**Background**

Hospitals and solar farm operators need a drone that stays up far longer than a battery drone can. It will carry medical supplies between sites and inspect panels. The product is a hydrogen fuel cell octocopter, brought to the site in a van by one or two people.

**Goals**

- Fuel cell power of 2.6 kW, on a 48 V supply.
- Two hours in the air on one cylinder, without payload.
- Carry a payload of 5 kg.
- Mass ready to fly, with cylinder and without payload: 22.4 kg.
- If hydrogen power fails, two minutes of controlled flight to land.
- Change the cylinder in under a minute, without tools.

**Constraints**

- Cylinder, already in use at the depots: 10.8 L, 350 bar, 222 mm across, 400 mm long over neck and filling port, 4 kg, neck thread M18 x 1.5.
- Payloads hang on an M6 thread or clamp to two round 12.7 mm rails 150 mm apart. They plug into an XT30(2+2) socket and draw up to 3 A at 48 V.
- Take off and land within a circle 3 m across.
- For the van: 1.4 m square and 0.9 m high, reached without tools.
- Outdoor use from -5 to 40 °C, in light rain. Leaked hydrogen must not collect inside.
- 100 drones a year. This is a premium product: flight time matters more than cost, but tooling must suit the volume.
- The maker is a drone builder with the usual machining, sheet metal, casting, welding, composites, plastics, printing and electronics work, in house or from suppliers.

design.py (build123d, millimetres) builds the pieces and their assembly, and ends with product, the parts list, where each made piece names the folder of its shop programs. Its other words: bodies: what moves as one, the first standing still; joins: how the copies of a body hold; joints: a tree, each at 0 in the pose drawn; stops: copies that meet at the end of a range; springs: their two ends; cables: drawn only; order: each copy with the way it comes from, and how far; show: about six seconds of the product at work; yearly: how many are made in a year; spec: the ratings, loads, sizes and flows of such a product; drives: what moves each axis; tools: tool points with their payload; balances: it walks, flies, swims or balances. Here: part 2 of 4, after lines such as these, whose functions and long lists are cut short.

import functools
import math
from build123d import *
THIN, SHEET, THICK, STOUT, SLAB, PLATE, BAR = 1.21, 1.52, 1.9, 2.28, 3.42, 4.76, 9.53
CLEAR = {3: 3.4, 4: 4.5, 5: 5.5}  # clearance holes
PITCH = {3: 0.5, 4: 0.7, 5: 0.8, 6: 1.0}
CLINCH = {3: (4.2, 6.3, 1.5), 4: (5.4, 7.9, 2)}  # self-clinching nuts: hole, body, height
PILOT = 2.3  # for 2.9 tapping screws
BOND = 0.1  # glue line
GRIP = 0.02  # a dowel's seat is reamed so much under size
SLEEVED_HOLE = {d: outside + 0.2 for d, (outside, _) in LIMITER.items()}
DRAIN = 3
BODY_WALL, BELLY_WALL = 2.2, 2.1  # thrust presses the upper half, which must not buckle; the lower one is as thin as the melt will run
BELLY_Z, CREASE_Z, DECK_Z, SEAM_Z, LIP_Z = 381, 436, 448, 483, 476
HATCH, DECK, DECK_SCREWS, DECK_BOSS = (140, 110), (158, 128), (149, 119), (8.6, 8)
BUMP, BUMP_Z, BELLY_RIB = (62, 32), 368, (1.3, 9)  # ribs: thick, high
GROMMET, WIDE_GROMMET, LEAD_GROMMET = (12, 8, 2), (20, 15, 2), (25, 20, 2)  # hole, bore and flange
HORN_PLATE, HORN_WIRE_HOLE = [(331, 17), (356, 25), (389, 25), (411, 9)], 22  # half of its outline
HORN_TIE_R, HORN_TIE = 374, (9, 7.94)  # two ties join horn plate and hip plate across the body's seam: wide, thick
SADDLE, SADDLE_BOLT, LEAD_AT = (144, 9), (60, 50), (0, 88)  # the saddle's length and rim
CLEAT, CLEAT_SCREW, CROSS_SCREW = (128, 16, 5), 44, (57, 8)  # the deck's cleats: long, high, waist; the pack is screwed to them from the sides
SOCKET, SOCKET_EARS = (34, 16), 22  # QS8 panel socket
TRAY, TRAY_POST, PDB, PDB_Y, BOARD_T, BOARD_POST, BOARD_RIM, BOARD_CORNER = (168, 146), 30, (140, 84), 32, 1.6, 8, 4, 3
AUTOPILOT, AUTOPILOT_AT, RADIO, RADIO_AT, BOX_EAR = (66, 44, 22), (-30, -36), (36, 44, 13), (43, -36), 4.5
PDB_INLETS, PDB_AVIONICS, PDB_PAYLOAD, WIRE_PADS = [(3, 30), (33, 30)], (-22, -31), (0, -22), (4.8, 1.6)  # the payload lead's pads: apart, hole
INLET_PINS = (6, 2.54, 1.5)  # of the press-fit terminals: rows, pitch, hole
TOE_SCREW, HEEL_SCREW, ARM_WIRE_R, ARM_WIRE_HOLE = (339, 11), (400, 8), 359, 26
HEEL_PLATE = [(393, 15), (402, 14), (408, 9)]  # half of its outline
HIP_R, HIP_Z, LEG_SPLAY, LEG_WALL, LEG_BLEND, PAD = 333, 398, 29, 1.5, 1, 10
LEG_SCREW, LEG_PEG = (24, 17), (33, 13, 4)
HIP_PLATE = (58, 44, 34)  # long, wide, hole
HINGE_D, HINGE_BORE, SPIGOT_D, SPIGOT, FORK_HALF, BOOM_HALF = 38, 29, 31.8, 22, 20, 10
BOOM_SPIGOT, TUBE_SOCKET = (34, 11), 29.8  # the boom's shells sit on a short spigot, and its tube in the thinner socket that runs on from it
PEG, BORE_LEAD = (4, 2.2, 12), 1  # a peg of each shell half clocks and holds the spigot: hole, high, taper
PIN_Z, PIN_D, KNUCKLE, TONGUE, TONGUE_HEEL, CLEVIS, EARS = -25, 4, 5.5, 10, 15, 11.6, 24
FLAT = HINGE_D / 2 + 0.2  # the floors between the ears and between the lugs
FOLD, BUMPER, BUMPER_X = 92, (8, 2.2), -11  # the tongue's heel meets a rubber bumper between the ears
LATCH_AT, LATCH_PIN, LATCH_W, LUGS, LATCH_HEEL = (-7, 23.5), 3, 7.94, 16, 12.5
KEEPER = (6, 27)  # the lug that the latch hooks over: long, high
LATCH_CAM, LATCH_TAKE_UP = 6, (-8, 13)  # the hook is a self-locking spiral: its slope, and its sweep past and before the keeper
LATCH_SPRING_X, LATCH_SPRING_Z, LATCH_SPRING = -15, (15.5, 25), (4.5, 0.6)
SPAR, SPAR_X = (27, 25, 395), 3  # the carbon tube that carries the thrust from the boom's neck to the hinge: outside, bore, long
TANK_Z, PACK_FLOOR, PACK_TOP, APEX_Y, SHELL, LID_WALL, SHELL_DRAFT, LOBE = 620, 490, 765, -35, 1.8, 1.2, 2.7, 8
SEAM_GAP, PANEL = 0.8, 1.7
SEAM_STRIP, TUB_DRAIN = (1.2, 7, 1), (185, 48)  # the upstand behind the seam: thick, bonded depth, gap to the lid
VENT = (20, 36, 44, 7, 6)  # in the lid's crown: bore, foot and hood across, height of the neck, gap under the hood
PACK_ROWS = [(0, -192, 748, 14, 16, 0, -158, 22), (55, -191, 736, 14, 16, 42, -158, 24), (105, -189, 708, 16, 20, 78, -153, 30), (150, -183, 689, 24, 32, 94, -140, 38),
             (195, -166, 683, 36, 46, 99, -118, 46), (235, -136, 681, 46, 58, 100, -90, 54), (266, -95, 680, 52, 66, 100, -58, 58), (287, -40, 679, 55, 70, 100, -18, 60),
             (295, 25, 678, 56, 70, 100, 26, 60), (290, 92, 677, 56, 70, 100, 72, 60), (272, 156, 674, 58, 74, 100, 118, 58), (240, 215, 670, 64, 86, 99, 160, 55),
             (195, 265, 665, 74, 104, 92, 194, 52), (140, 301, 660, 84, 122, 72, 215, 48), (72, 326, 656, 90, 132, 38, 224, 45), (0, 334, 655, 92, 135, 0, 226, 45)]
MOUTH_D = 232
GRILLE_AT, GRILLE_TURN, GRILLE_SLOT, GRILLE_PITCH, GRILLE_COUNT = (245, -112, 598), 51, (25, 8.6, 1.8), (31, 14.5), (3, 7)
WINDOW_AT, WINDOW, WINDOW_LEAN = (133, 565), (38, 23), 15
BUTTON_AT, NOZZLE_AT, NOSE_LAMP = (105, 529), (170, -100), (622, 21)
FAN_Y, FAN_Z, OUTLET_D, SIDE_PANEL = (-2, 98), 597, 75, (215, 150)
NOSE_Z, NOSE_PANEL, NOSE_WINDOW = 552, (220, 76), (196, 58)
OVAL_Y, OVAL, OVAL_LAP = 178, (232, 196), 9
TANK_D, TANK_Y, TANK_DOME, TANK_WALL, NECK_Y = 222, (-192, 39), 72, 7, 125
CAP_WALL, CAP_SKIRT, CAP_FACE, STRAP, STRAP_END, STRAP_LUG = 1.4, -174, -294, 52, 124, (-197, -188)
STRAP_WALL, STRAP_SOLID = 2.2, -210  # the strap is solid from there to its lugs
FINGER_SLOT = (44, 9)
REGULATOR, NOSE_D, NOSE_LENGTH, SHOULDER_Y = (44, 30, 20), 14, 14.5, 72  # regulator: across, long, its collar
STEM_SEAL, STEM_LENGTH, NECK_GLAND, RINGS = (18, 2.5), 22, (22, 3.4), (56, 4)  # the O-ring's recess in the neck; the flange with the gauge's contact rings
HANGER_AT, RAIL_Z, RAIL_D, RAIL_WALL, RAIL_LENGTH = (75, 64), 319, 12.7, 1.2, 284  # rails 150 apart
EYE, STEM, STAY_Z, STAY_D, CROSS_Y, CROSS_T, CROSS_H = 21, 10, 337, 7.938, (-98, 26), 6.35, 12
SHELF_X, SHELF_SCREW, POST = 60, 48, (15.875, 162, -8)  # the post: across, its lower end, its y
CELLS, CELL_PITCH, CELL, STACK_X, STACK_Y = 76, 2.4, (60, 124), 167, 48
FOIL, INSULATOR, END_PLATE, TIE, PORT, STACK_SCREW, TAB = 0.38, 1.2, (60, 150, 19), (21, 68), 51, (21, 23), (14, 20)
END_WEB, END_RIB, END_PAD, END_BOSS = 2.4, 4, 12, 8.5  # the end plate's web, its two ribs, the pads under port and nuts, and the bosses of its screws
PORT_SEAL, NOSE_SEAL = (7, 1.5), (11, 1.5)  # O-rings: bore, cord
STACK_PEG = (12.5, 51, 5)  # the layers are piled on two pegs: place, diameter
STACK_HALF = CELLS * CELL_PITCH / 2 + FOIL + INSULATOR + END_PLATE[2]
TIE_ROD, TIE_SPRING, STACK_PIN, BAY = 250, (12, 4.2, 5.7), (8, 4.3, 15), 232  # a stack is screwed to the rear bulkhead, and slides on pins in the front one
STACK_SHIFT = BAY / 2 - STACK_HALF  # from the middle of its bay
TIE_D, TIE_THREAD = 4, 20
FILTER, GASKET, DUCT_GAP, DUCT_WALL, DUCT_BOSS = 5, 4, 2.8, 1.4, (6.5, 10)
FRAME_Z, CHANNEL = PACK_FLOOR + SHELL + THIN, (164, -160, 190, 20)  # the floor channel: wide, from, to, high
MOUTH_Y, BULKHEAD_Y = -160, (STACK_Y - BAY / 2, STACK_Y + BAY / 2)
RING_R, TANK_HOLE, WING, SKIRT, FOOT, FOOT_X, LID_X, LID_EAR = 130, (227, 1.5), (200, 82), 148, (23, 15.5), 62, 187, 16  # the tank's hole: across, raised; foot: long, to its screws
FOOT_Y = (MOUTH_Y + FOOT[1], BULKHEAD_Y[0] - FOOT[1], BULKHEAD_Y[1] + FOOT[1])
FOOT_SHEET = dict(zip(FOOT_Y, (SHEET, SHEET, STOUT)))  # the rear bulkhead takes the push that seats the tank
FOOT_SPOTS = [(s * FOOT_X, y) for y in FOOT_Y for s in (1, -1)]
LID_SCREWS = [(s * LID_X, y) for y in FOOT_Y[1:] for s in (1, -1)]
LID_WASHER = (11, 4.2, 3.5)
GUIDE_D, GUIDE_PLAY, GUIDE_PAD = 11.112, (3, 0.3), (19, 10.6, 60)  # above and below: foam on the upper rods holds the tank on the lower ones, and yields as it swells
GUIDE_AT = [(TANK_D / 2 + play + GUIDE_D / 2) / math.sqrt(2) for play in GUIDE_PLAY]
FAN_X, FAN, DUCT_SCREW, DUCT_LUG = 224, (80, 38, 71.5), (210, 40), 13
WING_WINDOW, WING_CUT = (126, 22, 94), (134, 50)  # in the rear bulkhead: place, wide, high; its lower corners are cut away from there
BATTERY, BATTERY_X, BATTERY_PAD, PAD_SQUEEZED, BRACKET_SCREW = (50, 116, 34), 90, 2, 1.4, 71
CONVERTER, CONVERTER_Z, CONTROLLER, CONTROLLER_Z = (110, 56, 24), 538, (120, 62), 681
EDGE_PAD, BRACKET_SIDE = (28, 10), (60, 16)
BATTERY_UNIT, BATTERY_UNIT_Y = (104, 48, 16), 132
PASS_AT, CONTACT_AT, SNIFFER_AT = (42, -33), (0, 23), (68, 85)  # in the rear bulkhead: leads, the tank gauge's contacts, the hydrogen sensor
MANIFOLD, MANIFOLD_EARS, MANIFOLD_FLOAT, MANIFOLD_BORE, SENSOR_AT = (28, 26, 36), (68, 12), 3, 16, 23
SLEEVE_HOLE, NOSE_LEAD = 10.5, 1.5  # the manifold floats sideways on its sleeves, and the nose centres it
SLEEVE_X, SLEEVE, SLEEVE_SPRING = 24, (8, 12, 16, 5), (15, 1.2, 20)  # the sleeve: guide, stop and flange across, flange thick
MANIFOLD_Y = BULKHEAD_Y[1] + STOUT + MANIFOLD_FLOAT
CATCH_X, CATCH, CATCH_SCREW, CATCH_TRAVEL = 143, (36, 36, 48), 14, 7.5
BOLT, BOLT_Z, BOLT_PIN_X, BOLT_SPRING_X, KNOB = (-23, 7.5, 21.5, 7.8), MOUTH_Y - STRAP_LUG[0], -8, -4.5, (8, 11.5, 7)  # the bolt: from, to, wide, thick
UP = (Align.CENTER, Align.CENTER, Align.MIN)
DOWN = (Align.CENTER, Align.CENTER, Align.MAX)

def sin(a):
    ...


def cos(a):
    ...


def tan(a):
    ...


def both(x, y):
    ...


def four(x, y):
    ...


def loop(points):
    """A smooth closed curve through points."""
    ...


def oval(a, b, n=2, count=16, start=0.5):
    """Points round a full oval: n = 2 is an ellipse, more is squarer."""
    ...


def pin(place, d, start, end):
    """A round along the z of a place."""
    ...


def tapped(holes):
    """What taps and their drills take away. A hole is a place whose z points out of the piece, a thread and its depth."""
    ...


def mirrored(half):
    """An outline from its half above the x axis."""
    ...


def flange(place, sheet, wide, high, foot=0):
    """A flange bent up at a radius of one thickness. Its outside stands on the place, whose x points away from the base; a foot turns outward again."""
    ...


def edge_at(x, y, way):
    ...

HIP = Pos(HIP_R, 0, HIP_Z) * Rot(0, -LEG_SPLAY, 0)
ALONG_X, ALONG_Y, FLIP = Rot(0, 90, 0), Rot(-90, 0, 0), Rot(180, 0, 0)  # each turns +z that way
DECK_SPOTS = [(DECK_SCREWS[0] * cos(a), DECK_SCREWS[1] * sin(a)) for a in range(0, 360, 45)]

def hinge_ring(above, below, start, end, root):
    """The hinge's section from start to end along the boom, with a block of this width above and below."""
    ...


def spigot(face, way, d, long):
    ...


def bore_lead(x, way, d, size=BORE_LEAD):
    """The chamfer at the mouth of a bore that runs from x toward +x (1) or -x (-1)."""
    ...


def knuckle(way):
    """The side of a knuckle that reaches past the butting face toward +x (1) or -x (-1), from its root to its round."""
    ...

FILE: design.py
@functools.cache
def make_boom_hinge():
    (long, high), foot = KEEPER, LATCH_AT[1] - 0.2
    reach = -PIN_Z - FLAT - BUMPER[1]  # from the pin to the bumper's face
    heel = [(-out * cos(FOLD) - reach * sin(FOLD), PIN_Z - out * sin(FOLD) + reach * cos(FOLD)) for out in (-BUMPER_X - BUMPER[0] / 2 - 0.5, TONGUE_HEEL)]
    with BuildPart() as side:
        with BuildSketch(Plane.XZ):
            with BuildLine():
                Polyline((long, foot), (long - 0.5, high), (1, high), (0, high - 1), *knuckle(-1), (-KNUCKLE, PIN_Z), *heel, (1, PIN_Z - TONGUE_HEEL),
                         (BOOM_HALF, -FLAT - 3), (BOOM_HALF, foot - BOOM_HALF + long))
                RadiusArc((BOOM_HALF, foot - BOOM_HALF + long), (long, foot), BOOM_HALF - long)
            make_face()
        extrude(amount=HINGE_D, both=True)
    with BuildPart() as half:
        add(hinge_ring(LATCH_W, TONGUE, -KNUCKLE, BOOM_HALF, 3.5))
        add(side.part, mode=Mode.INTERSECT)
        add([spigot(BOOM_HALF, 1, *BOOM_SPIGOT), pin(ALONG_X, TUBE_SOCKET, BOOM_HALF + BOOM_SPIGOT[1], BOOM_HALF + SPIGOT)])
        seat = SPAR[0] + 2 * BOND
        add([pin(ALONG_X, SPAR[1], 0, SPAR_X), pin(ALONG_X, seat, SPAR_X, BOOM_HALF + SPIGOT), pin(Pos(0, 0, PIN_Z) * ALONG_Y, PIN_D - GRIP, -EARS, EARS)], mode=Mode.SUBTRACT)
        add([bore_lead(0, 1, SPAR[1]), bore_lead(BOOM_HALF + SPIGOT, -1, seat, BORE_LEAD / 2)], mode=Mode.SUBTRACT)
    return half.part


def make_latch():
    """In the flat, about its pin. The spring wedges the hook's spiral over the keeper's edge, which draws the joint tight and takes up its wear."""
    edge, floor, seat = Vector(KEEPER[0] - 0.5 - LATCH_AT[0], KEEPER[1] - LATCH_AT[1]), FLAT + 0.7 - LATCH_AT[1], LATCH_SPRING_Z[1] - LATCH_AT[1]
    root, bearing, nose = (edge.rotate(Axis.Z, -a) * (1 + math.radians(a) * tan(LATCH_CAM)) for a in (LATCH_TAKE_UP[0], 0, LATCH_TAKE_UP[1]))
    spring = LATCH_SPRING_X - LATCH_AT[0]
    with BuildPart() as latch:
        with BuildSketch() as outline:
            with BuildLine():
                ThreePointArc(root, bearing, nose)
                Polyline(nose, (nose.X + 1.3, nose.Y), (nose.X + 6, 5), (nose.X + 4, 9), (0, 9), (-9, 7), (-17, 9), (-18, 5.5), (-LATCH_HEEL, 0), (spring - 3, 0), (spring - 3, seat),
                         (spring + 3, seat), (-3, -2.8), (2, floor), (4.8, floor), (4.8, root.Y - 1), root)
            make_face()
            fillet([v for v in outline.vertices() if v.Y > 4.9 and abs(v.X - root.X) > 1], 1.2)
            Circle(LATCH_PIN / 2 + 0.05, mode=Mode.SUBTRACT)
        extrude(amount=LATCH_W)
    return latch.part


def tube(outside, bore, length):
    with BuildPart() as ring:
        Cylinder(outside / 2, length, align=UP)
        Cylinder(bore / 2, length, align=UP, mode=Mode.SUBTRACT)
    return ring.part


def coil(outside, wire, length):
    return tube(outside, outside - 2 * wire, length)


def make_latch_spring():
    return coil(*LATCH_SPRING, LATCH_SPRING_Z[1] - LATCH_SPRING_Z[0])


# ---------------------------------------------------------------- nut plates, deck, tray and saddles
HORN_TAPS = [(Pos(x, y, PLATE), 4, PLATE) for x, y in both(*TOE_SCREW)]
HEEL_TAPS = [(Pos(x, y, PLATE), 4, PLATE) for x, y in both(*HEEL_SCREW)]
HIP_TAPS = [(Pos(x, y, PLATE), 4, PLATE) for x, y in both(-LEG_SCREW[0], LEG_SCREW[1])]
HORN_PLATE_Z, SUNK_HEAD = SEAM_Z - BODY_WALL - PLATE, 8.96
TIE_FOOT = HIP * Pos(LEG_SCREW[0], 0, BELLY_WALL + PLATE)
TIE_ENDS = [Pos(HORN_TIE_R, HORN_PLATE_Z, HORN_TIE[1] / 2) * ALONG_Y, Pos(TIE_FOOT.position.X, TIE_FOOT.position.Z, HORN_TIE[1] / 2) * Rot(0, 0, LEG_SPLAY) * ALONG_Y * FLIP]
TIE_TAPS, TIE_SPOTS = [(end, 4, 10.5) for end in TIE_ENDS], both(HORN_TIE_R, LEG_SCREW[1])
SADDLE_H = PACK_FLOOR - DECK_Z - THICK
SADDLE_TAPS = [(Pos(s * SADDLE_BOLT[1], SADDLE_H, BAR / 2) * ALONG_Y, 5, 9) for s in (1, -1)]
CROSS_SPOTS = [(s * CROSS_SCREW[0], CROSS_SCREW[1]) for s in (1, -1)]
CLEAT_TAPS = [(Pos(s * CLEAT_SCREW, 0, BAR / 2) * ALONG_Y * FLIP, 5, 10) for s in (1, -1)] + [(Pos(x, y, BAR), 5, BAR) for x, y in CROSS_SPOTS]
CLEAT_X = SADDLE_BOLT[0] - BAR
PDB_SPOTS = [(x, PDB_Y + y) for x, y in four(PDB[0] / 2 - BOARD_RIM, PDB[1] / 2 - BOARD_RIM)]
BOX_SPOTS = [(x + s * (box[0] / 2 + BOX_EAR), y) for box, (x, y) in ((AUTOPILOT, AUTOPILOT_AT), (RADIO, RADIO_AT)) for s in (1, -1)]
SOCKET_SPOTS = [(LEAD_AT[0] + s * SOCKET_EARS, LEAD_AT[1]) for s in (1, -1)]


def make_horn_plate():
    with BuildPart() as plate:
        with BuildSketch() as outline:
            Polygon(*mirrored(HORN_PLATE), align=None)
            fillet(outline.vertices(), 4)
            with Locations((ARM_WIRE_R, 0)):
                Circle(HORN_WIRE_HOLE / 2, mode=Mode.SUBTRACT)
            with Locations(*both(*HEEL_SCREW)):
                Circle(CLEAR[4] / 2, mode=Mode.SUBTRACT)
        extrude(amount=PLATE)
        with Locations(*[(x, y, PLATE) for x, y in TIE_SPOTS]):
            CounterSinkHole(CLEAR[4] / 2, SUNK_HEAD / 2, counter_sink_angle=90)
        add(tapped(HORN_TAPS), mode=Mode.SUBTRACT)
    return plate.part


def make_horn_tie():
    """Carries the pull of the arm's heel down to the hip plate."""
    wide, thick = HORN_TIE
    (top, foot), half = TIE_ENDS, wide / 2
    corners = [end * Pos(x, 0, -down) for end, x, down in ((top, half, 0), (top, -half, 0), (top, -half, 14), (foot, half + 3, 15), (foot, -half, 15), (foot, -half, 0), (foot, half, 0), (top, half, 15))]
    with BuildPart() as tie:
        with BuildSketch():
            Polygon(*[(corner.position.X, corner.position.Y) for corner in corners], align=None)
        extrude(amount=thick, dir=(0, 0, 1))
        add(tapped(TIE_TAPS), mode=Mode.SUBTRACT)
    return tie.part


def make_heel_plate():
    with BuildPart() as plate:
        with BuildSketch() as outline:
            Polygon(*mirrored(HEEL_PLATE), align=None)
            fillet(outline.vertices(), 3)
        extrude(amount=PLATE)
        add(tapped(HEEL_TAPS), mode=Mode.SUBTRACT)
    return plate.part


def make_hip_plate():
    with BuildPart() as plate:
        with BuildSketch():
            RectangleRounded(*HIP_PLATE[:2], 5)
            SlotOverall(HIP_PLATE[2] + 8, HIP_PLATE[2] - 4, mode=Mode.SUBTRACT)
            with Locations(*both(*LEG_SCREW)):
                Circle(CLEAR[4] / 2, mode=Mode.SUBTRACT)
        extrude(amount=PLATE)
        add(tapped(HIP_TAPS), mode=Mode.SUBTRACT)
    return plate.part


def make_deck():
    with BuildPart() as deck:
        with BuildSketch():
            Ellipse(*DECK)
            for spots, d in ((DECK_SPOTS, CLEAR[4]), (four(CLEAT_X, CLEAT_SCREW), CLEAR[5]), (SOCKET_SPOTS, PILOT)):
                with Locations(*spots):
                    Circle(d / 2, mode=Mode.SUBTRACT)
            with Locations(LEAD_AT):
                Rectangle(SOCKET[0] + 0.4, SOCKET[1] + 0.4, mode=Mode.SUBTRACT)
        extrude(amount=THICK)
    return deck.part


def make_saddle():
    long, rim = SADDLE
    with BuildPart() as saddle:
        with BuildSketch() as outline:
            Polygon((-long / 2, 0), (long / 2, 0), (long / 2 - rim, SADDLE_H), (rim - long / 2, SADDLE_H), align=None)
            RectangleRounded(2 * SADDLE_BOLT[1] - 4, 2 * (SADDLE_H - rim), 20, mode=Mode.SUBTRACT)
            fillet([v for v in outline.vertices() if v.Y < 0.01 or v.Y > SADDLE_H - 0.01], 2)
            with Locations(*CROSS_SPOTS):
                Circle(CLEAR[5] / 2, mode=Mode.SUBTRACT)
        extrude(amount=BAR)
        add(tapped(SADDLE_TAPS), mode=Mode.SUBTRACT)
    return saddle.part


def make_cleat():
    long, high, waist = CLEAT
    with BuildPart() as cleat:
        with BuildSketch() as outline:
            Rectangle(long, high, align=(Align.CENTER, Align.MIN))
            with Locations((0, waist)):
                RectangleRounded(2 * (CLEAT_SCREW - 6), 2 * high, 8, align=(Align.CENTER, Align.MIN), mode=Mode.SUBTRACT)
            fillet(outline.vertices().group_by(Axis.Y)[-1], 2)
        extrude(amount=BAR)
        add(tapped(CLEAT_TAPS), mode=Mode.SUBTRACT)
    return cleat.part


def make_tray():
    with BuildPart() as tray:
        with BuildSketch():
            RectangleRounded(*TRAY, 9)
            for spots, d in ((four(*HANGER_AT), CLEAR[4]), (PDB_SPOTS + BOX_SPOTS, CLINCH[3][0])):
                with Locations(*spots):
                    Circle(d / 2, mode=Mode.SUBTRACT)
            for at, (long, wide, *_) in (((0, PDB_Y), PDB), (AUTOPILOT_AT, AUTOPILOT), (RADIO_AT, RADIO)):
                with Locations(at):
                    RectangleRounded(long * 0.75, wide * 0.7, 6, mode=Mode.SUBTRACT)
        extrude(amount=THIN)
    return tray.part


def board(long, wide, wires=(), terminals=()):
    with BuildPart() as bare:
        with BuildSketch():
            RectangleRounded(long, wide, BOARD_CORNER)
            with Locations(*four(long / 2 - BOARD_RIM, wide / 2 - BOARD_RIM)):
                Circle(1.6, mode=Mode.SUBTRACT)
            for at in wires:
                with Locations(at):
                    Circle(WIRE_PADS[1] / 2, mode=Mode.SUBTRACT)
            rows, pitch, hole = INLET_PINS
            for at in terminals:
                with Locations(at), GridLocations(pitch, pitch, rows, rows):
                    Circle(hole / 2, mode=Mode.SUBTRACT)
        extrude(amount=BOARD_T)
    return bare.part


def make_distribution_board():
    return board(*PDB, [(PDB_PAYLOAD[0] + s * WIRE_PADS[0] / 2, PDB_PAYLOAD[1]) for s in (1, -1)], PDB_INLETS)


def make_control_board():
    return board(*CONTROLLER)


# ---------------------------------------------------------------- payload frame
HANGER_H, STAY_LENGTH = BUMP_Z - RAIL_Z, 2 * HANGER_AT[0] - STEM
HANGER_TAPS = [(Pos(0, HANGER_H, BAR / 2) * ALONG_Y, 4, 8), (Pos(0, -EYE / 2, BAR / 2) * ALONG_Y * FLIP, 3, EYE / 2 - RAIL_D / 2 + 1)]
CROSS_TAPS = [(Pos(s * SHELF_SCREW, CROSS_H / 2, CROSS_T / 2) * ALONG_Y, 3, 6) for s in (1, -1)]
CROSS_TAPS += [(Pos(s * HANGER_AT[0], -EYE / 2, CROSS_T / 2) * ALONG_Y * FLIP, 3, EYE / 2 - RAIL_D / 2 + 1) for s in (1, -1)]
STAY_HOLE = Pos(STEM / 2, STAY_Z - RAIL_Z, BAR / 2) * ALONG_X
SHELF_Z = RAIL_Z + CROSS_H / 2
SHELF_SPOTS = [(s * SHELF_SCREW, y) for y in CROSS_Y for s in (1, -1)]
POST_LENGTH, GUIDE_LENGTH = SHELF_Z - POST[1], BULKHEAD_Y[1] - MOUTH_Y - SHEET - SLAB
STAY_TAPS = [(Pos(0, 0, STAY_LENGTH), 4, 9), (FLIP, 4, 9)]
POST_TAPS = [(Pos(0, 0, POST_LENGTH), 5, 12), (FLIP, 6, 12)]  # the payload hangs on the M6
GUIDE_TAPS = [(Pos(0, 0, GUIDE_LENGTH), 4, 11), (FLIP, 4, 11)]


def make_hanger():
    with BuildPart() as hanger:
        with BuildSketch() as outline:
            Circle(EYE / 2)
            Rectangle(STEM, HANGER_H, align=(Align.CENTER, Align.MIN))
            fillet([v for v in outline.vertices() if 1 < v.Y < EYE], 4)
            Circle(RAIL_D / 2 + 0.1, mode=Mode.SUBTRACT)
        extrude(amount=BAR)
        add([*tapped(HANGER_TAPS), pin(STAY_HOLE, CLEAR[4], -STEM, 0)], mode=Mode.SUBTRACT)
    return hanger.part


def make_cross_bar():
    with BuildPart() as bar:
        with BuildSketch() as outline:
            Rectangle(2 * HANGER_AT[0], CROSS_H)
            with Locations((HANGER_AT[0], 0), (-HANGER_AT[0], 0)):
                Circle(EYE / 2)
                Circle(RAIL_D / 2 + 0.1, mode=Mode.SUBTRACT)
            fillet([v for v in outline.vertices() if abs(abs(v.Y) - CROSS_H / 2) < 0.01], 3)
        extrude(amount=CROSS_T)
        add(tapped(CROSS_TAPS), mode=Mode.SUBTRACT)
    return bar.part


def make_shelf():
    with BuildPart() as shelf:
        with BuildSketch():
            with Locations((0, sum(CROSS_Y) / 2)):
                RectangleRounded(2 * SHELF_X, CROSS_Y[1] - CROSS_Y[0] + 12, 4)
            for spots, d in ((SHELF_SPOTS, CLEAR[3]), ([(0, POST[2])], CLEAR[5])):
                with Locations(*spots):
                    Circle(d / 2, mode=Mode.SUBTRACT)
        extrude(amount=SLAB)
    return shelf.part


def rod(d, length, taps):
    with BuildPart() as bar:
        Cylinder(d / 2, length, align=UP)
        add(tapped(taps), mode=Mode.SUBTRACT)
    return bar.part


def make_rail():
    return tube(RAIL_D, RAIL_D - 2 * RAIL_WALL, RAIL_LENGTH)


def make_stay():
    return rod(STAY_D, STAY_LENGTH, STAY_TAPS)


def make_post():
    return rod(POST[0], POST_LENGTH, POST_TAPS)


# ---------------------------------------------------------------- the pack's shells
PACK_RING = PACK_ROWS + [(-x, y, z, a, b, -u, v, w) for x, y, z, a, b, u, v, w in PACK_ROWS[-2:0:-1]]


def ease(value, start, end):
    t = min(max((value - start) / (end - start), 0), 1)
    return t * t * (3 - 2 * t)


def inward(k):
    before, after = PACK_RING[k - 1], PACK_RING[(k + 1) % len(PACK_RING)]
    return Vector(before[1] - after[1], after[0] - before[0], 0).normalized()


def tub_point(k, s):
    """The tub's skin under seam point k: s runs down the wall (0 to 1), round the corner (to 2) and in to the flat floor (to 3)."""
    x, y, z, wide, high, u, v, _ = PACK_RING[k]
    floor = lambda p: PACK_FLOOR - LOBE * ease(abs(p.X), 100, 165) * ease(p.Y, -175, -105) * ease(p.Y, 235, 170)
    seam = Vector(x, y, z)
    foot = seam + inward(k) * (wide + (z - PACK_FLOOR - high) * tan(SHELL_DRAFT))
    foot = Vector(foot.X, foot.Y, floor(foot))
    if s > 2:
        p = foot + (Vector(u, v, 0) - foot) * (s - 2)
        return Vector(p.X, p.Y, floor(p))
    turn = SHELL_DRAFT * high / wide
    turn += (90 - turn) * max(s - 1, 0)
    corner = foot - inward(k) * wide * cos(turn) + Vector(0, 0, high * (1 - sin(turn)))
    return seam + (corner - seam) * min(s, 1)


def lid_height(x, y):
    ridge = PACK_TOP - (74 * ((y - APEX_Y) / 370) ** 2 if y > APEX_Y else 6 * ((y - APEX_Y) / 155) ** 2)
    shoulder = 725 - 45 * (y / 330) ** 2 - 12 * (x / 295) ** 4
    return shoulder + (ridge - shoulder) * cos(min(abs(x) / 212, 1) * 90) ** 2


def lid_point(k, s):
    """The lid's skin over seam point k: s runs round the edge (0 to 1) and in to the crown (to 2)."""
    x, y, z, *_, wide = PACK_RING[k]
    turn = 10 + 80 * min(s, 1)
    p = Vector(x, y, 0) + inward(k) * wide * (cos(10) - cos(turn))
    if s > 1:
        p += (Vector(0, APEX_Y, 0) - p) * (s - 1) * 0.985
    share = (sin(turn) - sin(10)) / (1 - sin(10))
    return Vector(p.X, p.Y, PACK_TOP if s == 2 else z + SEAM_GAP + (lid_height(p.X, p.Y) - z - SEAM_GAP) * share)


WALLS = {tub_point: SHELL, lid_point: LID_WALL}
SHELL_BANDS = {tub_point: [(0, 1), (1, 1.2, 1.4, 1.6, 1.8, 2), (2, 2.25, 2.5, 2.75, 3)], lid_point: [(0, 0.25, 0.5, 0.75, 1), [1 + k / 8 for k in range(9)]]}


def shell_points(point, s, inset):
    """One ring of the tub's or the lid's skin, moved into the pack by inset."""
    last, way, count, ring = SHELL_BANDS[point][-1][-1], 1 if point is tub_point else -1, len(PACK_RING), []
    for k in range(count):
        down = point(k, min(s + 0.01, last)) - point(k, max(s - 0.01, 0))
        along = point((k + 1) % count, s) - point(k - 1, s)
        normal = Vector(0, 0, way) if s == last else along.cross(down).normalized() * way
        ring.append(point(k, s) + normal * inset)
    return ring


def shell_faces(point, inset):
    bands = [[loop(shell_points(point, s, inset)) for s in band] for band in SHELL_BANDS[point]]
    return [face for band in bands for face in Shell.make_loft(band).faces()] + [Face(bands[-1][-1])]


@functools.cache
def shell_skin(point, outer, inner):
    """The layer of the tub or the lid between two insets."""
    rim = Shell.make_loft([loop(shell_points(point, 0, inset)) for inset in (outer, inner)])
    return Solid(Shell([*shell_faces(point, outer), *rim.faces(), *shell_faces(point, inner)])).fix()


@functools.cache
def shell_plug(point, inset, end):
    """The tub or the lid filled solid, and carried on with its draft to the height end."""
    seam = shell_points(point, 0, inset)
    brim = loop([Vector(p.X, p.Y, end) - inward(k) * abs(end - p.Z) * tan(SHELL_DRAFT + 0.5) for k, p in enumerate(seam)])
    return Solid(Shell([*shell_faces(point, inset), *Shell.make_loft([loop(seam), brim]).faces(), Face(brim)])).fix()


def on_shell(point, start, way):
    """Where a line from outside meets the tub or the lid: a place whose z points out of the pack."""
    spot, normal = min(shell_skin(point, 0, WALLS[point]).find_intersection_points(Axis(start, way)), key=lambda hit: (hit[0] - Vector(start)).length)
    return Plane(spot, z_dir=normal if normal.dot(Vector(way)) < 0 else -normal).location


FRONT = Plane((0, -230, 0), (1, 0, 0), (0, -1, 0))  # sketches on it read as x, z
NOSE = Plane((0, 350, 0), (-1, 0, 0), (0, 1, 0))
GRILLES = [Plane((s * GRILLE_AT[0], *GRILLE_AT[1:]), (cos(GRILLE_TURN), s * sin(GRILLE_TURN), 0), (s * sin(GRILLE_TURN), -cos(GRILLE_TURN), 0)) for s in (1, -1)]


def window_shape(side, more=0.0):
    with BuildSketch() as shape:
        with Locations((side * WINDOW_AT[0], WINDOW_AT[1])):
            SlotOverall(WINDOW[0] + 2 * more, WINDOW[1] + 2 * more, rotation=90 - side * WINDOW_LEAN)
    return shape.sketch


def mouth_shape():
    """The openings in the tub's front: tank, catches and lamp windows."""
    with BuildSketch() as shape:
        with Locations((0, TANK_Z)):
            Circle(MOUTH_D / 2)
            with Locations((CATCH_X, 0), (-CATCH_X, 0)):
                RectangleRounded(CATCH[0] + 1, CATCH[1] + 1, 3.5)
        add([window_shape(s, BOND * 1.5) for s in (1, -1)])
    return shape.sketch


def grille_shape():
    with BuildSketch() as shape:
        with GridLocations(*GRILLE_PITCH, *GRILLE_COUNT):
            RectangleRounded(*GRILLE_SLOT)
    return shape.sketch


def outlet_shape():
    with BuildSketch() as shape:
        with Locations(*[(y, FAN_Z) for y in FAN_Y]):
            Circle(OUTLET_D / 2 + 3)
    return shape.sketch


def nose_shape():
    with BuildSketch() as shape:
        with Locations((0, NOSE_Z)):
            RectangleRounded(*NOSE_WINDOW, 12)
        with Locations((0, NOSE_LAMP[0])):
            Circle(NOSE_LAMP[1] / 2 + BOND * 1.5)
    return shape.sketch


def oval_shape(less=0.0):
    return Face(Pos(0, OVAL_Y) * loop(oval(OVAL[0] / 2 - less, OVAL[1] / 2 - less, 2.5)))


@functools.cache
def button_place():
    return on_shell(tub_point, (BUTTON_AT[0], -400, BUTTON_AT[1]), (0, 1, 0))


@functools.cache
def nozzle_places():
    return [on_shell(tub_point, (s * NOZZLE_AT[0], NOZZLE_AT[1], 400), (0, 0, 1)) for s in (1, -1)]


def tub_holes():
    """Holes drilled in the tub: a place whose z points out of it, and the diameter."""
    floor = [(spot, SLEEVED_HOLE[5]) for spot in four(*SADDLE_BOLT)] + [(spot, SLEEVED_HOLE[4]) for spot in FOOT_SPOTS] + [(LEAD_AT, LEAD_GROMMET[0])]
    drains = [(Pos(s * TUB_DRAIN[0], TUB_DRAIN[1], PACK_FLOOR - LOBE) * FLIP, DRAIN) for s in (1, -1)]
    return [(Pos(x, y, PACK_FLOOR) * FLIP, d) for (x, y), d in floor] + drains + [(button_place(), 12.2)] + [(place, 6.1) for place in nozzle_places()]


@functools.cache
def make_tub():
    with BuildPart() as tub:
        add(shell_skin(tub_point, 0, SHELL))
        extrude(FRONT * mouth_shape(), -90, mode=Mode.SUBTRACT)
        extrude(NOSE * nose_shape(), -125, mode=Mode.SUBTRACT)
        for plane in GRILLES:
            extrude(plane.offset(12) * grille_shape(), -40, mode=Mode.SUBTRACT)
        extrude(Plane.YZ * outlet_shape(), 320, both=True, mode=Mode.SUBTRACT)
        add([pin(place, d, -4, 2) for place, d in tub_holes()], mode=Mode.SUBTRACT)
    return tub.part


@functools.cache
def make_lid():
    with BuildPart() as lid:
        add(shell_skin(lid_point, 0, LID_WALL))
        extrude(Pos(0, 0, PACK_TOP + 5) * oval_shape(OVAL_LAP), 100, (0, 0, -1), mode=Mode.SUBTRACT)
        with Locations(*[(x, y, lid_height(x, y)) for x, y in LID_SCREWS]):
            Cylinder(CLEAR[5] / 2, 30, mode=Mode.SUBTRACT)
        with Locations((0, APEX_Y, PACK_TOP)):
            Cylinder(VENT[0] / 2, 30, mode=Mode.SUBTRACT)
    return lid.part


def make_seam_strip():
    """Sticks inside the tub's rim and stands up behind the seam: rain runs off outside it, and hydrogen escapes over it."""
    thick, deep, gap = SEAM_STRIP

    def skin(inset):
        rim, below = (shell_points(tub_point, s, SHELL + inset) for s in (0, 0.5))
        foot = [a + (b - a).normalized() * deep for a, b in zip(rim, below)]
        return [loop(ring) for ring in (foot, rim, shell_points(lid_point, 0.14, SHELL + gap + inset))]

    rings = skin(0) + skin(thick)[::-1]
    with BuildPart() as strip:
        add(Solid(Shell([face for a, b in zip(rings, rings[1:] + rings[:1]) for face in Shell.make_loft([a, b]).faces()])).fix())
    return strip.part

@functools.cache
def make_top_panel():
    with BuildPart() as rim:  # sets it in the lid's opening
        extrude(Pos(0, 0, PACK_TOP + 5) * oval_shape(OVAL_LAP + 0.4), 100, (0, 0, -1))
        extrude(Pos(0, 0, PACK_TOP + 5) * oval_shape(OVAL_LAP + 2), 100, (0, 0, -1), mode=Mode.SUBTRACT)
        add(shell_skin(lid_point, -PANEL / 2, 5), mode=Mode.INTERSECT)
        with Locations((0, OVAL_Y - OVAL[1] / 2 + OVAL_LAP, PACK_TOP)):  # open at its highest end, so that hydrogen gets past it to the vent
            Box(40, 8, 60, mode=Mode.SUBTRACT)
    with BuildPart() as panel:
        extrude(Pos(0, 0, PACK_TOP + 5) * oval_shape(), 110, (0, 0, -1))
        add(shell_skin(lid_point, -PANEL - BOND, -BOND), mode=Mode.INTERSECT)
        add(rim.part)
    return panel.part


def make_vent_hood():
    """Stands over the hole in the lid's crown: hydrogen rises through its neck and leaves under the hood."""
    bore, foot, hood, high, gap = VENT
    base = PACK_TOP + BOND + PANEL / 2
    with BuildPart() as vent:
        with Locations((0, APEX_Y, PACK_TOP)):
            Cylinder(foot / 2, 20)
            Cylinder(bore / 2, 20, mode=Mode.SUBTRACT)
        add(shell_skin(lid_point, -PANEL - BOND, -BOND), mode=Mode.INTERSECT)
        with Locations((0, APEX_Y, base)):
            Cylinder(bore / 2 + PANEL, high, align=UP)
            Cylinder(bore / 2, 3 * high, mode=Mode.SUBTRACT)
            with PolarLocations(bore / 2 + 3, 4):
                Box(5, PANEL, high + gap, align=UP)
        with Locations((0, APEX_Y, base + high + gap)):
            Cylinder(hood / 2, PANEL, align=UP)
    return vent.part


@functools.cache
def make_right_side_panel():
    start = FAN_X + FAN[1] + 1
    with BuildPart() as outlets:
        with BuildSketch(Plane.YZ.offset(start)):
            with Locations(*[(y, FAN_Z) for y in FAN_Y]):
                Circle(OUTLET_D / 2 + 1.3)
                Circle(OUTLET_D / 2, mode=Mode.SUBTRACT)
        extrude(amount=50)
        add(shell_plug(tub_point, -PANEL / 2, PACK_TOP), mode=Mode.INTERSECT)
    with BuildPart() as louvres:
        with BuildSketch(Plane.YZ.offset(start + 6)):
            with Locations(*[(y, FAN_Z) for y in FAN_Y]):
                Circle(OUTLET_D / 2 + 0.6)
        extrude(amount=50)
        with BuildPart(mode=Mode.INTERSECT):
            with Locations(*[Pos(285, sum(FAN_Y) / 2, FAN_Z + 12 * k) * Rot(0, 20, 0) for k in range(-2, 3)]):
                Box(60, SIDE_PANEL[0], 1.2)
        add(shell_plug(tub_point, -PANEL / 4, PACK_TOP), mode=Mode.INTERSECT)
    with BuildPart() as panel:
        with BuildSketch(Plane.YZ.offset(200)):
            with Locations((sum(FAN_Y) / 2, FAN_Z - 4)):
                RectangleRounded(*SIDE_PANEL, 4)
            with Locations(*[(y, FAN_Z) for y in FAN_Y]):
                Circle(OUTLET_D / 2 + 0.3, mode=Mode.SUBTRACT)
        extrude(amount=110)
        add(shell_skin(tub_point, -PANEL - BOND, -BOND), mode=Mode.INTERSECT)
        add(outlets.part)
        add(louvres.part)
    return panel.part


def make_left_side_panel():
    with BuildPart() as panel:
        add(make_right_side_panel().mirror(Plane.YZ))
    return panel.part


@functools.cache
def make_nose_grille():
    with BuildPart() as grille:
        with BuildSketch(NOSE):
            with Locations((0, NOSE_Z)):
                RectangleRounded(*NOSE_PANEL, 14)
                with GridLocations(NOSE_WINDOW[0] / 2, 6, 2, 9):
                    Rectangle(NOSE_WINDOW[0] / 2 - 10, 3.2, mode=Mode.SUBTRACT)
        extrude(amount=-125)
        add(shell_skin(tub_point, -PANEL - BOND, -BOND), mode=Mode.INTERSECT)
    return grille.part


def lamp_window(plane, shape, flange, x, z):
    """A pane flush with the tub, with a flange behind it and a socket for its lamp."""
    with BuildPart() as back:
        extrude(plane * flange, -90)
        add(shell_skin(tub_point, SHELL + BOND, SHELL + 2), mode=Mode.INTERSECT)
    with BuildPart() as pane:
        extrude(plane * shape, -90)
        add(shell_skin(tub_point, 0, SHELL + 1), mode=Mode.INTERSECT)
        add(back.part)
        add(pin(lamp_place(plane, x, z), 8, 1, 12))
        add(pin(lamp_place(plane, x, z), 5.1, 0, 9), mode=Mode.SUBTRACT)
    return pane.part


def lamp_place(plane, x, z):
    return on_shell(tub_point, plane.from_local_coords((x, z, 50)), -plane.z_dir) * Pos(0, 0, -SHELL - 13)


@functools.cache
def make_right_lamp_window():
    return lamp_window(FRONT, window_shape(1), window_shape(1, 2.5), *WINDOW_AT)


def make_left_lamp_window():
    with BuildPart() as pane:
        add(make_right_lamp_window().mirror(Plane.YZ))
    return pane.part


def make_nose_lamp_window():
    pane, flange = (Pos(0, NOSE_LAMP[0]) * Face(Wire.make_circle(NOSE_LAMP[1] / 2 + more)) for more in (0, 2.5))
    return lamp_window(NOSE, pane, flange, 0, NOSE_LAMP[0])


# ---------------------------------------------------------------- tank, built along +z = the pack's +y, with y downward
def dome(centre, way, more):
    """A quarter ellipse of the tank's outline, from the barrel to the axis, made larger by more."""
    return [((TANK_D / 2 + more) * cos(a), centre + way * (TANK_DOME + more) * sin(a)) for a in range(0, 91, 10)]


def tank_form(more):
    ends = dome(TANK_Y[0], -1, more), dome(TANK_Y[1], 1, more)
    with BuildPart() as form:
        with BuildSketch(Plane.XZ):
            with BuildLine():
                Spline(*ends[0], tangents=((0, -1), (-1, 0)))
                Spline(*ends[1], tangents=((0, 1), (-1, 0)))
                Line(ends[0][0], ends[1][0])
                Line(ends[0][-1], ends[1][-1])
            make_face()
        revolve(axis=Axis.Z)
    return form.part


def make_tank():
    with BuildPart() as tank:
        add(tank_form(0))
        with Locations((0, 0, NECK_Y)):
            Cylinder(20, STEM_LENGTH + 2, align=DOWN)
        with Locations((0, 0, TANK_Y[0] - TANK_DOME + 2)):  # the filling port
            Cylinder(8, 8, align=DOWN)
            Cylinder(4, 13, align=DOWN)
        add(tank_form(-TANK_WALL), mode=Mode.SUBTRACT)
        with Locations((0, 0, NECK_Y)):
            Cylinder(9, 30, align=DOWN, mode=Mode.SUBTRACT)  # M18 x 1.5
            Cylinder(NECK_GLAND[0] / 2, NECK_GLAND[1], align=DOWN, mode=Mode.SUBTRACT)
    return tank.part


@functools.cache
def make_tank_cap():
    base, foot = TANK_Y[0] - 52, 74
    with BuildPart() as strap:
        with BuildSketch(Plane.XZ):
            with BuildLine():
                shoulder = STRAP_END - 7
                Polyline((shoulder, STRAP_LUG[0]), (STRAP_END, STRAP_LUG[0]), (STRAP_END, STRAP_LUG[1]), (0, STRAP_LUG[1]), (0, CAP_FACE + 8), (44, CAP_FACE + 8))
                bow = ThreePointArc((44, CAP_FACE + 8), (98, -252), (shoulder, STRAP_LUG[0]))
            make_face()
            mirror(about=Plane.YZ)
        extrude(amount=STRAP / 2, both=True)
    with BuildPart() as cap:
        add(tank_form(CAP_WALL + BOND))
        split(bisect_by=Plane.XY.offset(CAP_SKIRT), keep=Keep.BOTTOM)
        add(strap.part)
        with BuildSketch(Plane.XZ) as grip:
            Polygon((0, base + 8), (foot, base + 8), (54, CAP_FACE), (0, CAP_FACE), align=None)
            fillet(grip.vertices().group_by(Axis.Y)[0].sort_by(Axis.X)[-1], 5)
        revolve(axis=Axis.Z)
        with BuildSketch(Plane.XZ):  # the funnel round the filling port
            Polygon((0, CAP_FACE - 1), (37, CAP_FACE - 1), (13, CAP_FACE + 25), (9, CAP_FACE + 25), (9, base), (0, base), align=None)
        revolve(axis=Axis.Z, mode=Mode.SUBTRACT)
        with BuildSketch(Plane.XZ):  # the grip is hollow
            Polygon((12, base), (foot - 6, base), (51, CAP_FACE + 3), (38, CAP_FACE + 3), (15, CAP_FACE + 28), (12, CAP_FACE + 28), align=None)
        revolve(axis=Axis.Z, mode=Mode.SUBTRACT)
        with Locations(*[Pos(0, s * 59, CAP_FACE + 13) * ALONG_X for s in (1, -1)]):  # finger slots
            Cylinder(7, 90, mode=Mode.SUBTRACT)
        for s in (1, -1):  # their feather edges are cut back
            with BuildSketch(Plane.XZ.offset(s * 45)):
                with Locations((0, CAP_FACE + 14.5)):
                    SlotOverall(*FINGER_SLOT)
            extrude(amount=s * 20, mode=Mode.SUBTRACT)
        with BuildSketch(Plane.XZ):  # so is the strap, and the two hollows are one
            with Locations(bow.arc_center):
                Circle(bow.radius - STRAP_WALL)
            with Locations((bow.position_at(0).X, STRAP_SOLID)):
                Rectangle(STRAP_END, STRAP_END, align=(Align.MIN, Align.MAX), mode=Mode.INTERSECT)
            mirror(about=Plane.YZ)
        extrude(amount=STRAP / 2 - STRAP_WALL, both=True, mode=Mode.SUBTRACT)
        add(tank_form(BOND), mode=Mode.SUBTRACT)
    return cap.part


def make_tank_shoulder():
    with BuildPart() as shoulder:
        add(tank_form(CAP_WALL + BOND))
        split(bisect_by=Plane.XY.offset(SHOULDER_Y))
        with Locations((0, 0, NECK_Y - 2)):
            Cylinder(22, 18, align=DOWN)
            Cylinder(20.2, 40, align=DOWN, mode=Mode.SUBTRACT)
        add(tank_form(BOND), mode=Mode.SUBTRACT)
    return shoulder.part


def make_regulator():
    (d, long, collar), tip = REGULATOR, MANIFOLD_Y + NOSE_LENGTH
    with BuildPart() as regulator:
        with BuildSketch(Plane.XZ):
            nose = (NOSE_D - 0.05) / 2
            stem, back = NECK_Y - STEM_LENGTH, NECK_Y + long
            Polygon((1, stem), (9, stem), (9, NECK_Y), (d / 2, NECK_Y), (d / 2, NECK_Y + long / 2), (d / 2 - 4, NECK_Y + long / 2), (d / 2 - 6, back - RINGS[1]), (RINGS[0] / 2, back - RINGS[1]),
                    (RINGS[0] / 2, back), (collar / 2, back), (collar / 2, MANIFOLD_Y), (nose, MANIFOLD_Y), (nose, tip - 3), (nose - NOSE_LEAD, tip), (1.7, tip), (1.7, tip - 4.5), (1, tip - 4.5), align=None)
            with Locations((nose, MANIFOLD_Y + 7)):  # groove for an O-ring 11 x 1.5
                Rectangle(2.3, 2, mode=Mode.SUBTRACT)
        revolve(axis=Axis.Z)
    return regulator.part


# ---------------------------------------------------------------- the pack's frame; plates stand about the tank's axis, with y up
FOOT_LINE, STACK_LINE = FRAME_Z - TANK_Z, FAN_Z - TANK_Z
CATCH_SPOTS = four(CATCH_X, CATCH_SCREW)
STACK_SPOTS = [(s * STACK_X + x, STACK_LINE + y) for s in (1, -1) for x, y in four(*STACK_SCREW)]
DUCT_SPOTS = [(x, STACK_LINE + y) for x, y in four(*DUCT_SCREW)]
BRACKET_SPOTS = four(BATTERY_X, BRACKET_SCREW)
CONVERTER_HOLES = four(CONVERTER[0] / 2 - 5, CONVERTER[1] / 2 - 5)
CONVERTER_SPOTS = [(x, CONVERTER_Z - TANK_Z + y) for x, y in CONVERTER_HOLES]
CONTROLLER_SPOTS = [(x, CONTROLLER_Z - TANK_Z + y) for x, y in four(CONTROLLER[0] / 2 - BOARD_RIM, CONTROLLER[1] / 2 - BOARD_RIM)]
SLEEVE_SPOTS = [(SLEEVE_X, 0), (-SLEEVE_X, 0)]
GUIDE_SPOTS = [(s * at, up * at) for at, up in zip(GUIDE_AT, (1, -1)) for s in (1, -1)]
PASS_SPOTS = [(s * PASS_AT[0], PASS_AT[1]) for s in (1, -1)]
UNIT_HOLES = four(BATTERY_UNIT[0] / 2 - 4, BATTERY_UNIT[1] / 2 - 6)
UNIT_SPOTS = [(x, BATTERY_UNIT_Y + y) for x, y in UNIT_HOLES]
TANK_PASSAGE = ([(0, TANK_HOLE[1])], TANK_HOLE[0])


def ear_height(y):
    """The top of the ear under a lid screw."""
    return round(lid_height(LID_X, y) - LID_WALL - LID_WASHER[2] + 0.3, 1)


def make_floor_channel():
    wide, start, end, high = CHANNEL
    with BuildPart() as channel:
        with BuildSketch():
            with Locations((0, (start + end) / 2)):
                Rectangle(wide - 4 * THIN, end - start)
            for spots, d in ((four(*SADDLE_BOLT), CLEAR[5]), (FOOT_SPOTS, CLEAR[4]), (UNIT_SPOTS, CLINCH[3][0])):
                with Locations(*spots):
                    Circle(d / 2, mode=Mode.SUBTRACT)
            for y, long in ((-110, 56), (0, 110), (114, 92)):
                with Locations((0, y)):
                    RectangleRounded(80, long, 12, mode=Mode.SUBTRACT)
        extrude(amount=THIN)
        add([flange(edge_at(wide / 2 * cos(a), (start + end) / 2, a), THIN, end - start, high) for a in (0, 180)])
    return channel.part


def upright(outline, holes, foot_y):
    """A plate of the frame with its foot, and with ears where the lid has screws over that foot."""
    sheet, ears = FOOT_SHEET[foot_y], [(x, ear_height(y) - TANK_Z) for x, y in LID_SCREWS if y == foot_y]
    with BuildPart() as plate:
        with BuildSketch():
            add(outline)
            with Locations((0, FOOT_LINE + 2 * sheet)):
                Rectangle(SKIRT, 30, align=(Align.CENTER, Align.MIN))
                Rectangle(2 * RING_R, 30, align=(Align.CENTER, Align.MAX), mode=Mode.SUBTRACT)
            for x, y in ears:
                with Locations((x, y - 2 * sheet)):
                    Rectangle(LID_EAR, y - STACK_LINE - WING[1], align=(Align.CENTER, Align.MAX))
            for spots, d in holes:
                with Locations(*spots):
                    Circle(d / 2, mode=Mode.SUBTRACT)
        extrude(amount=sheet)
        add([flange(edge_at(0, FOOT_LINE, -90), sheet, SKIRT, FOOT[0]), *[flange(edge_at(x, y, 90), sheet, LID_EAR, FOOT[0]) for x, y in ears]])
        add([pin(Pos(x, y, FOOT[1]) * ALONG_Y, CLINCH[4][0], -3, 3) for x, y in [(FOOT_X, FOOT_LINE), (-FOOT_X, FOOT_LINE), *ears]], mode=Mode.SUBTRACT)
    return plate.part


def mouth_outline():
    with BuildSketch() as outline:
        Circle(RING_R)
        RectangleRounded(2 * CATCH_X + CATCH[0], CATCH[1] + 6, 4)
    return outline.sketch


def make_mouth_ring():
    return upright(mouth_outline(), [TANK_PASSAGE, (GUIDE_SPOTS, CLEAR[4]), (CATCH_SPOTS, CLEAR[3])], FOOT_Y[0])


def make_catch_ring():
    """Lies behind the mouth ring, and carries the catches' pull to the guide rods."""
    with BuildPart() as ring:
        with BuildSketch():
            add(mouth_outline())
            with Locations((0, FOOT_LINE + 2.5 * SHEET)):
                Rectangle(2 * RING_R, 30, align=(Align.CENTER, Align.MAX), mode=Mode.SUBTRACT)
            for spots, d in (TANK_PASSAGE, (GUIDE_SPOTS, CLEAR[4]), (CATCH_SPOTS, CLINCH[3][0])):
                with Locations(*spots):
                    Circle(d / 2, mode=Mode.SUBTRACT)
        extrude(amount=SLAB)
    return ring.part


def wings(port):
    """The part of a bulkhead that carries the stacks and their ducts, and its holes; the gas port lies above (1) or below (-1)."""
    stacks = lambda spots: [(s * STACK_X + x, STACK_LINE + y) for s in (1, -1) for x, y in spots]
    with BuildSketch() as outline:
        with Locations((0, STACK_LINE)):
            RectangleRounded(2 * WING[0], 2 * WING[1], 5)
            with Locations(*both(0, DUCT_SCREW[1])):
                SlotCenterToCenter(2 * DUCT_SCREW[0], DUCT_LUG)
        fillet([v for v in outline.vertices() if abs(abs(v.X) - WING[0]) < 0.01 and abs(v.Y - STACK_LINE) < WING[1] - 6], 4)
        with Locations(*stacks([(0, -4 if port > 0 else 9)])):
            RectangleRounded(24, 74 if port > 0 else 84, 10, mode=Mode.SUBTRACT)
    holes = [(stacks(four(*TIE)), 12), (stacks([(0, port * PORT)]), 18)]
    return outline.sketch, holes + [(STACK_SPOTS, CLEAR[4] if port > 0 else GROMMET[0]), (DUCT_SPOTS, CLEAR[3])]


def make_front_bulkhead():
    plate, holes = wings(-1)
    with BuildSketch() as outline:
        add(plate)
        Circle(RING_R)
    return upright(outline.sketch, holes + [TANK_PASSAGE, (GUIDE_SPOTS, GUIDE_D + 0.4)], FOOT_Y[1])


def make_rear_bulkhead():
    plate, holes = wings(1)
    with BuildSketch() as outline:
        add(plate)
        RectangleRounded(2 * (BATTERY_X + 14), 2 * (GUIDE_AT[0] + 9), 8)
        with Locations((BATTERY_X, 0), (-BATTERY_X, 0)):
            RectangleRounded(BATTERY[0] - 14, BATTERY[1] - 16, 10, mode=Mode.SUBTRACT)
        with Locations((0, CONVERTER_Z - TANK_Z), (0, CONTROLLER_Z - TANK_Z)):
            RectangleRounded(74, 40, 10, mode=Mode.SUBTRACT)
        with Locations((WING_WINDOW[0], 0), (-WING_WINDOW[0], 0)):
            RectangleRounded(*WING_WINDOW[1:], 10, mode=Mode.SUBTRACT)
        with Locations(*[(s * (WING_CUT[0] + 50), STACK_LINE - WING_CUT[1] - 50) for s in (1, -1)]):
            RectangleRounded(100, 100, 10, mode=Mode.SUBTRACT)
    holes += [([(0, 0)], REGULATOR[2] + 6), (GUIDE_SPOTS, CLEAR[4]), (BRACKET_SPOTS + SLEEVE_SPOTS, CLINCH[4][0]), (PASS_SPOTS, WIDE_GROMMET[0]), ([CONTACT_AT, SNIFFER_AT], 8.2)]
    return upright(outline.sketch, holes + [(CONVERTER_SPOTS, CLEAR[3]), (CONTROLLER_SPOTS, CLINCH[3][0])], FOOT_Y[2])


def make_guide_rod():
    return rod(GUIDE_D, GUIDE_LENGTH, GUIDE_TAPS)


BRACKET_DEEP = BATTERY[2] + 2 * PAD_SQUEEZED + THIN


def make_battery_bracket():
    wide, long = (size + 2 * (THIN + PAD_SQUEEZED) for size in BATTERY[:2])
    with BuildPart() as bracket:
        with BuildSketch():
            Rectangle(wide - 4 * THIN, long - 4 * THIN)
            RectangleRounded(24, long - 30, 8, mode=Mode.SUBTRACT)
        extrude(amount=THIN)
        add([flange(edge_at(0, long / 2 * sin(a), a), THIN, 30, BRACKET_DEEP, BRACKET_SCREW + 5.5 - long / 2) for a in (90, -90)])
        add([flange(edge_at(wide / 2 * cos(a), 0, a), THIN, *BRACKET_SIDE) for a in (0, 180)])
        add([pin(Pos(x, y, BRACKET_DEEP), CLEAR[4], -2, 1) for x, y in both(0, BRACKET_SCREW)], mode=Mode.SUBTRACT)
    return bracket.part


def make_battery_pad():
    with BuildPart() as pad:
        with BuildSketch():
            RectangleRounded(BATTERY[0] - 4, BATTERY[1] - 4, 3)
            RectangleRounded(26, BATTERY[1] - 24, 8, mode=Mode.SUBTRACT)
        extrude(amount=BATTERY_PAD)
    return pad.part


def make_edge_pad():
    with BuildPart() as pad:
        with BuildSketch():
            RectangleRounded(*EDGE_PAD, 1)
        extrude(amount=BATTERY_PAD)
    return pad.part


# ---------------------------------------------------------------- stacks; z runs out of the cells, the gas port lies toward +y
END_TAPS = [(Pos(x, y, END_PLATE[2]), d, depth) for spots, d, depth in (([(0, PORT)], 5, 6), (four(*STACK_SCREW), 4, 11)) for x, y in spots]
PEG_SPOTS = four(*STACK_PEG[:2])[:2]
TERMINAL_Y, SEAL_SEAT = CELL[1] / 2 + TAB[1], PORT_SEAL[0] + 2 * PORT_SEAL[1]


def make_end_plate():
    """Two deep ribs span between the tie rods, so that the cells are pressed evenly."""
    with BuildPart() as plate:
        with BuildSketch():
            RectangleRounded(*END_PLATE[:2], 4)
        extrude(amount=END_WEB)
        with BuildSketch() as ribs:
            with Locations((TIE[0], 0), (-TIE[0], 0)):
                Rectangle(END_RIB, 2 * TIE[1])
            with Locations(*four(*TIE), (0, PORT)):
                Circle(END_PAD / 2)
            with Locations(*four(*STACK_SCREW)):
                Circle(END_BOSS / 2)
            fillet([v for v in ribs.vertices() if abs(abs(abs(v.X) - TIE[0]) - END_RIB / 2) < 0.01], 4.5)
        extrude(amount=END_PLATE[2])
        for spots, d in ((four(*TIE), CLEAR[4]), (PEG_SPOTS, STACK_PEG[2] + 0.2), ([(0, PORT)], 5 - PITCH[5])):
            with Locations(*spots):
                Cylinder(d / 2, END_PLATE[2], align=UP, mode=Mode.SUBTRACT)
        add(tapped(END_TAPS), mode=Mode.SUBTRACT)
    return plate.part


def make_tie_rod():
    """Titanium, threaded M4 at both ends."""
    return dowel(TIE_D, TIE_ROD, DOWN)


def cell_sheet(thick, tab, holes):
    with BuildPart() as sheet:
        with BuildSketch():
            RectangleRounded(*CELL, 2)
            add(Pos(0, CELL[1] / 2) * tab)
            for spots, d in (*holes, (PEG_SPOTS, STACK_PEG[2] + 0.3)):
                with Locations(*spots):
                    Circle(d / 2, mode=Mode.SUBTRACT)
        extrude(amount=thick)
    return sheet.part


def make_collector():
    return cell_sheet(FOIL, SlotCenterToCenter(2 * TAB[1], TAB[0], rotation=90), [([(0, PORT)], 4), ([(0, TERMINAL_Y)], CLEAR[5])])


def make_end_insulator():
    """Keeps the collector and its tab off the end plate; its thickness sets the squeeze of the port's O-ring."""
    return cell_sheet(INSULATOR, RectangleRounded(TAB[0] + 8, END_PLATE[1] - CELL[1] + 4, 2), [([(0, PORT)], SEAL_SEAT)])


def make_cell_block():
    long = CELLS * CELL_PITCH
    with BuildPart() as block:
        with BuildSketch():
            RectangleRounded(*CELL, 2)
            with Locations(*both(0, PORT)):  # hydrogen headers
                Circle(2, mode=Mode.SUBTRACT)
        extrude(amount=long / 2, both=True)
        add([pin(turn * Pos(x, y, long / 2), STACK_PEG[2], 0, 5) for turn in (Location(), FLIP) for x, y in PEG_SPOTS])
        add([pin(turn * Pos(x, y, long / 2), SEAL_SEAT, -INSULATOR, 0) for turn in (Location(), FLIP) for x, y in both(0, PORT)], mode=Mode.SUBTRACT)
        with BuildSketch(Plane.YZ):  # air channels
            with GridLocations(1, CELL_PITCH, 1, CELLS):
                Rectangle(2 * PORT - SEAL_SEAT - 4, CELL_PITCH / 2)
        extrude(amount=CELL[0], both=True, mode=Mode.SUBTRACT)
    return block.part


def make_air_filter():
    with BuildPart() as mat:
        with BuildSketch():
            RectangleRounded(CELLS * CELL_PITCH, CELL[1] - 8, 5)
        extrude(amount=FILTER)
    return mat.part


def make_duct_gasket():
    """Seals the duct to the stack; its window reaches from end plate to end plate."""
    with BuildPart() as gasket:
        with BuildSketch():
            RectangleRounded(BAY - 1, CELL[1] + 6, 2)
            with Locations((STACK_SHIFT, 0)):
                RectangleRounded(2 * (STACK_HALF - END_PLATE[2]), 2 * PORT - SEAL_SEAT, 3, mode=Mode.SUBTRACT)
        extrude(amount=GASKET)
    return gasket.part


def make_fan_duct():
    """The fans sit on its underside, and the bulkheads are screwed to the bosses in its ends."""
    deep, (boss, long) = FAN_X - STACK_X - CELL[0] / 2 - DUCT_GAP, DUCT_BOSS
    ends = [Rot(0, 0, a) * Pos(BAY / 2, y, FAN_X - DUCT_SCREW[0]) * ALONG_X for a in (0, 180) for _, y in both(*DUCT_SCREW)]
    with BuildPart() as duct:
        with BuildSketch():
            RectangleRounded(BAY, CELL[1], 3)
        extrude(amount=deep)
        with BuildSketch(Plane.XY.offset(DUCT_WALL)):
            RectangleRounded(BAY - 2 * DUCT_WALL, CELL[1] - 2 * DUCT_WALL, 3 - DUCT_WALL)
        extrude(amount=deep, mode=Mode.SUBTRACT)
        fillet(duct.faces().filter_by(Plane.XY).sort_by(Axis.Z)[1].edges(), 1)
        with BuildSketch():
            with Locations(*[(y - STACK_Y, 0) for y in FAN_Y]):
                Circle(FAN[0] / 2 - 2)
                with Locations(*four(FAN[2] / 2, FAN[2] / 2)):
                    Circle(CLEAR[4] / 2)
        extrude(amount=DUCT_WALL, mode=Mode.SUBTRACT)
        with Locations(*ends):
            Cylinder(boss / 2, long, align=DOWN)
            Cylinder(PILOT / 2, long, align=DOWN, mode=Mode.SUBTRACT)
    return duct.part


# ---------------------------------------------------------------- gas coupling; z runs away from the tank, y down
SENSOR_PORT = Pos(0, MANIFOLD[1] / 2, SENSOR_AT) * ALONG_Y
MANIFOLD_TAPS = [(Pos(0, 0, MANIFOLD[2]), 5, 5.5), (SENSOR_PORT, 5, 5.5)]
SLEEVE_STOP = MANIFOLD_EARS[1] + 2 * MANIFOLD_FLOAT
SLEEVE_LENGTH = MANIFOLD_FLOAT + MANIFOLD_EARS[1] + SLEEVE_SPRING[2] + SLEEVE[3]


def make_manifold():
    with BuildPart() as block:
        with BuildSketch():
            RectangleRounded(MANIFOLD_EARS[0], MANIFOLD[1], 8)
            with Locations(*SLEEVE_SPOTS):
                Circle(SLEEVE_HOLE / 2, mode=Mode.SUBTRACT)
        extrude(amount=MANIFOLD_EARS[1])
        with BuildSketch():
            RectangleRounded(*MANIFOLD[:2], 3)
        extrude(amount=MANIFOLD[2])
        Cylinder(NOSE_D / 2, MANIFOLD_BORE, align=UP, mode=Mode.SUBTRACT)
        Cone(NOSE_D / 2 + NOSE_LEAD, NOSE_D / 2, NOSE_LEAD, align=UP, mode=Mode.SUBTRACT)
        add([pin(Location(), 3, 0, MANIFOLD[2]), pin(SENSOR_PORT, 2, -MANIFOLD[1] / 2, 0), *tapped(MANIFOLD_TAPS)], mode=Mode.SUBTRACT)
    return block.part


def make_guide_sleeve():
    guide, stop, head, thick = SLEEVE
    with BuildPart() as sleeve:
        with BuildSketch(Plane.XZ):
            r, top = guide / 2, SLEEVE_LENGTH
            Polygon((CLEAR[4] / 2, 0), (r - 0.3, 0), (r, 0.3), (r, SLEEVE_STOP), (stop / 2, SLEEVE_STOP), (stop / 2, top - thick), (head / 2, top - thick), (head / 2, top), (CLEAR[4] / 2, top), align=None)
        revolve(axis=Axis.Z)
    return sleeve.part


def make_manifold_spring():
    return coil(*SLEEVE_SPRING)


# ---------------------------------------------------------------- tank catches; z runs out of the pack, x away from the tank
BOLT_END = BOLT[1] + CATCH_TRAVEL
BOLT_AXIS = BOLT_Z + BOLT[3] / 2


def make_catch_housing():
    wide, high, long = CATCH
    with BuildPart() as housing:
        with BuildSketch():
            RectangleRounded(wide, high, 3)
        extrude(amount=long)
        chamfer(housing.edges().group_by(Axis.Z)[-1], 1)
        with BuildSketch():  # hollow, with two screw bosses
            RectangleRounded(wide - 4, high - 4, 1)
            with Locations(*both(0, CATCH_SCREW + 2)):
                SlotOverall(11, 7, rotation=90, mode=Mode.SUBTRACT)
        extrude(amount=BOLT_Z - 2.5, mode=Mode.SUBTRACT)
        with Locations(*both(0, CATCH_SCREW)):
            Cylinder(CLEAR[3] / 2, long, align=UP, mode=Mode.SUBTRACT)
        for end, across, start, deep in ((BOLT_END, BOLT[2], BOLT_Z - 0.25, BOLT[3] + 0.45), (CATCH_TRAVEL + 0.5, KNOB[1], BOLT_Z, long)):
            with Locations((end, 0, start)):
                Box(wide, across + 0.5, deep, align=(Align.MAX, Align.CENTER, Align.MIN), mode=Mode.SUBTRACT)
        add(pin(Pos(BOLT_PIN_X, 0, BOLT_AXIS) * ALONG_Y, 3, -high / 2 + 3, high), mode=Mode.SUBTRACT)
    return housing.part
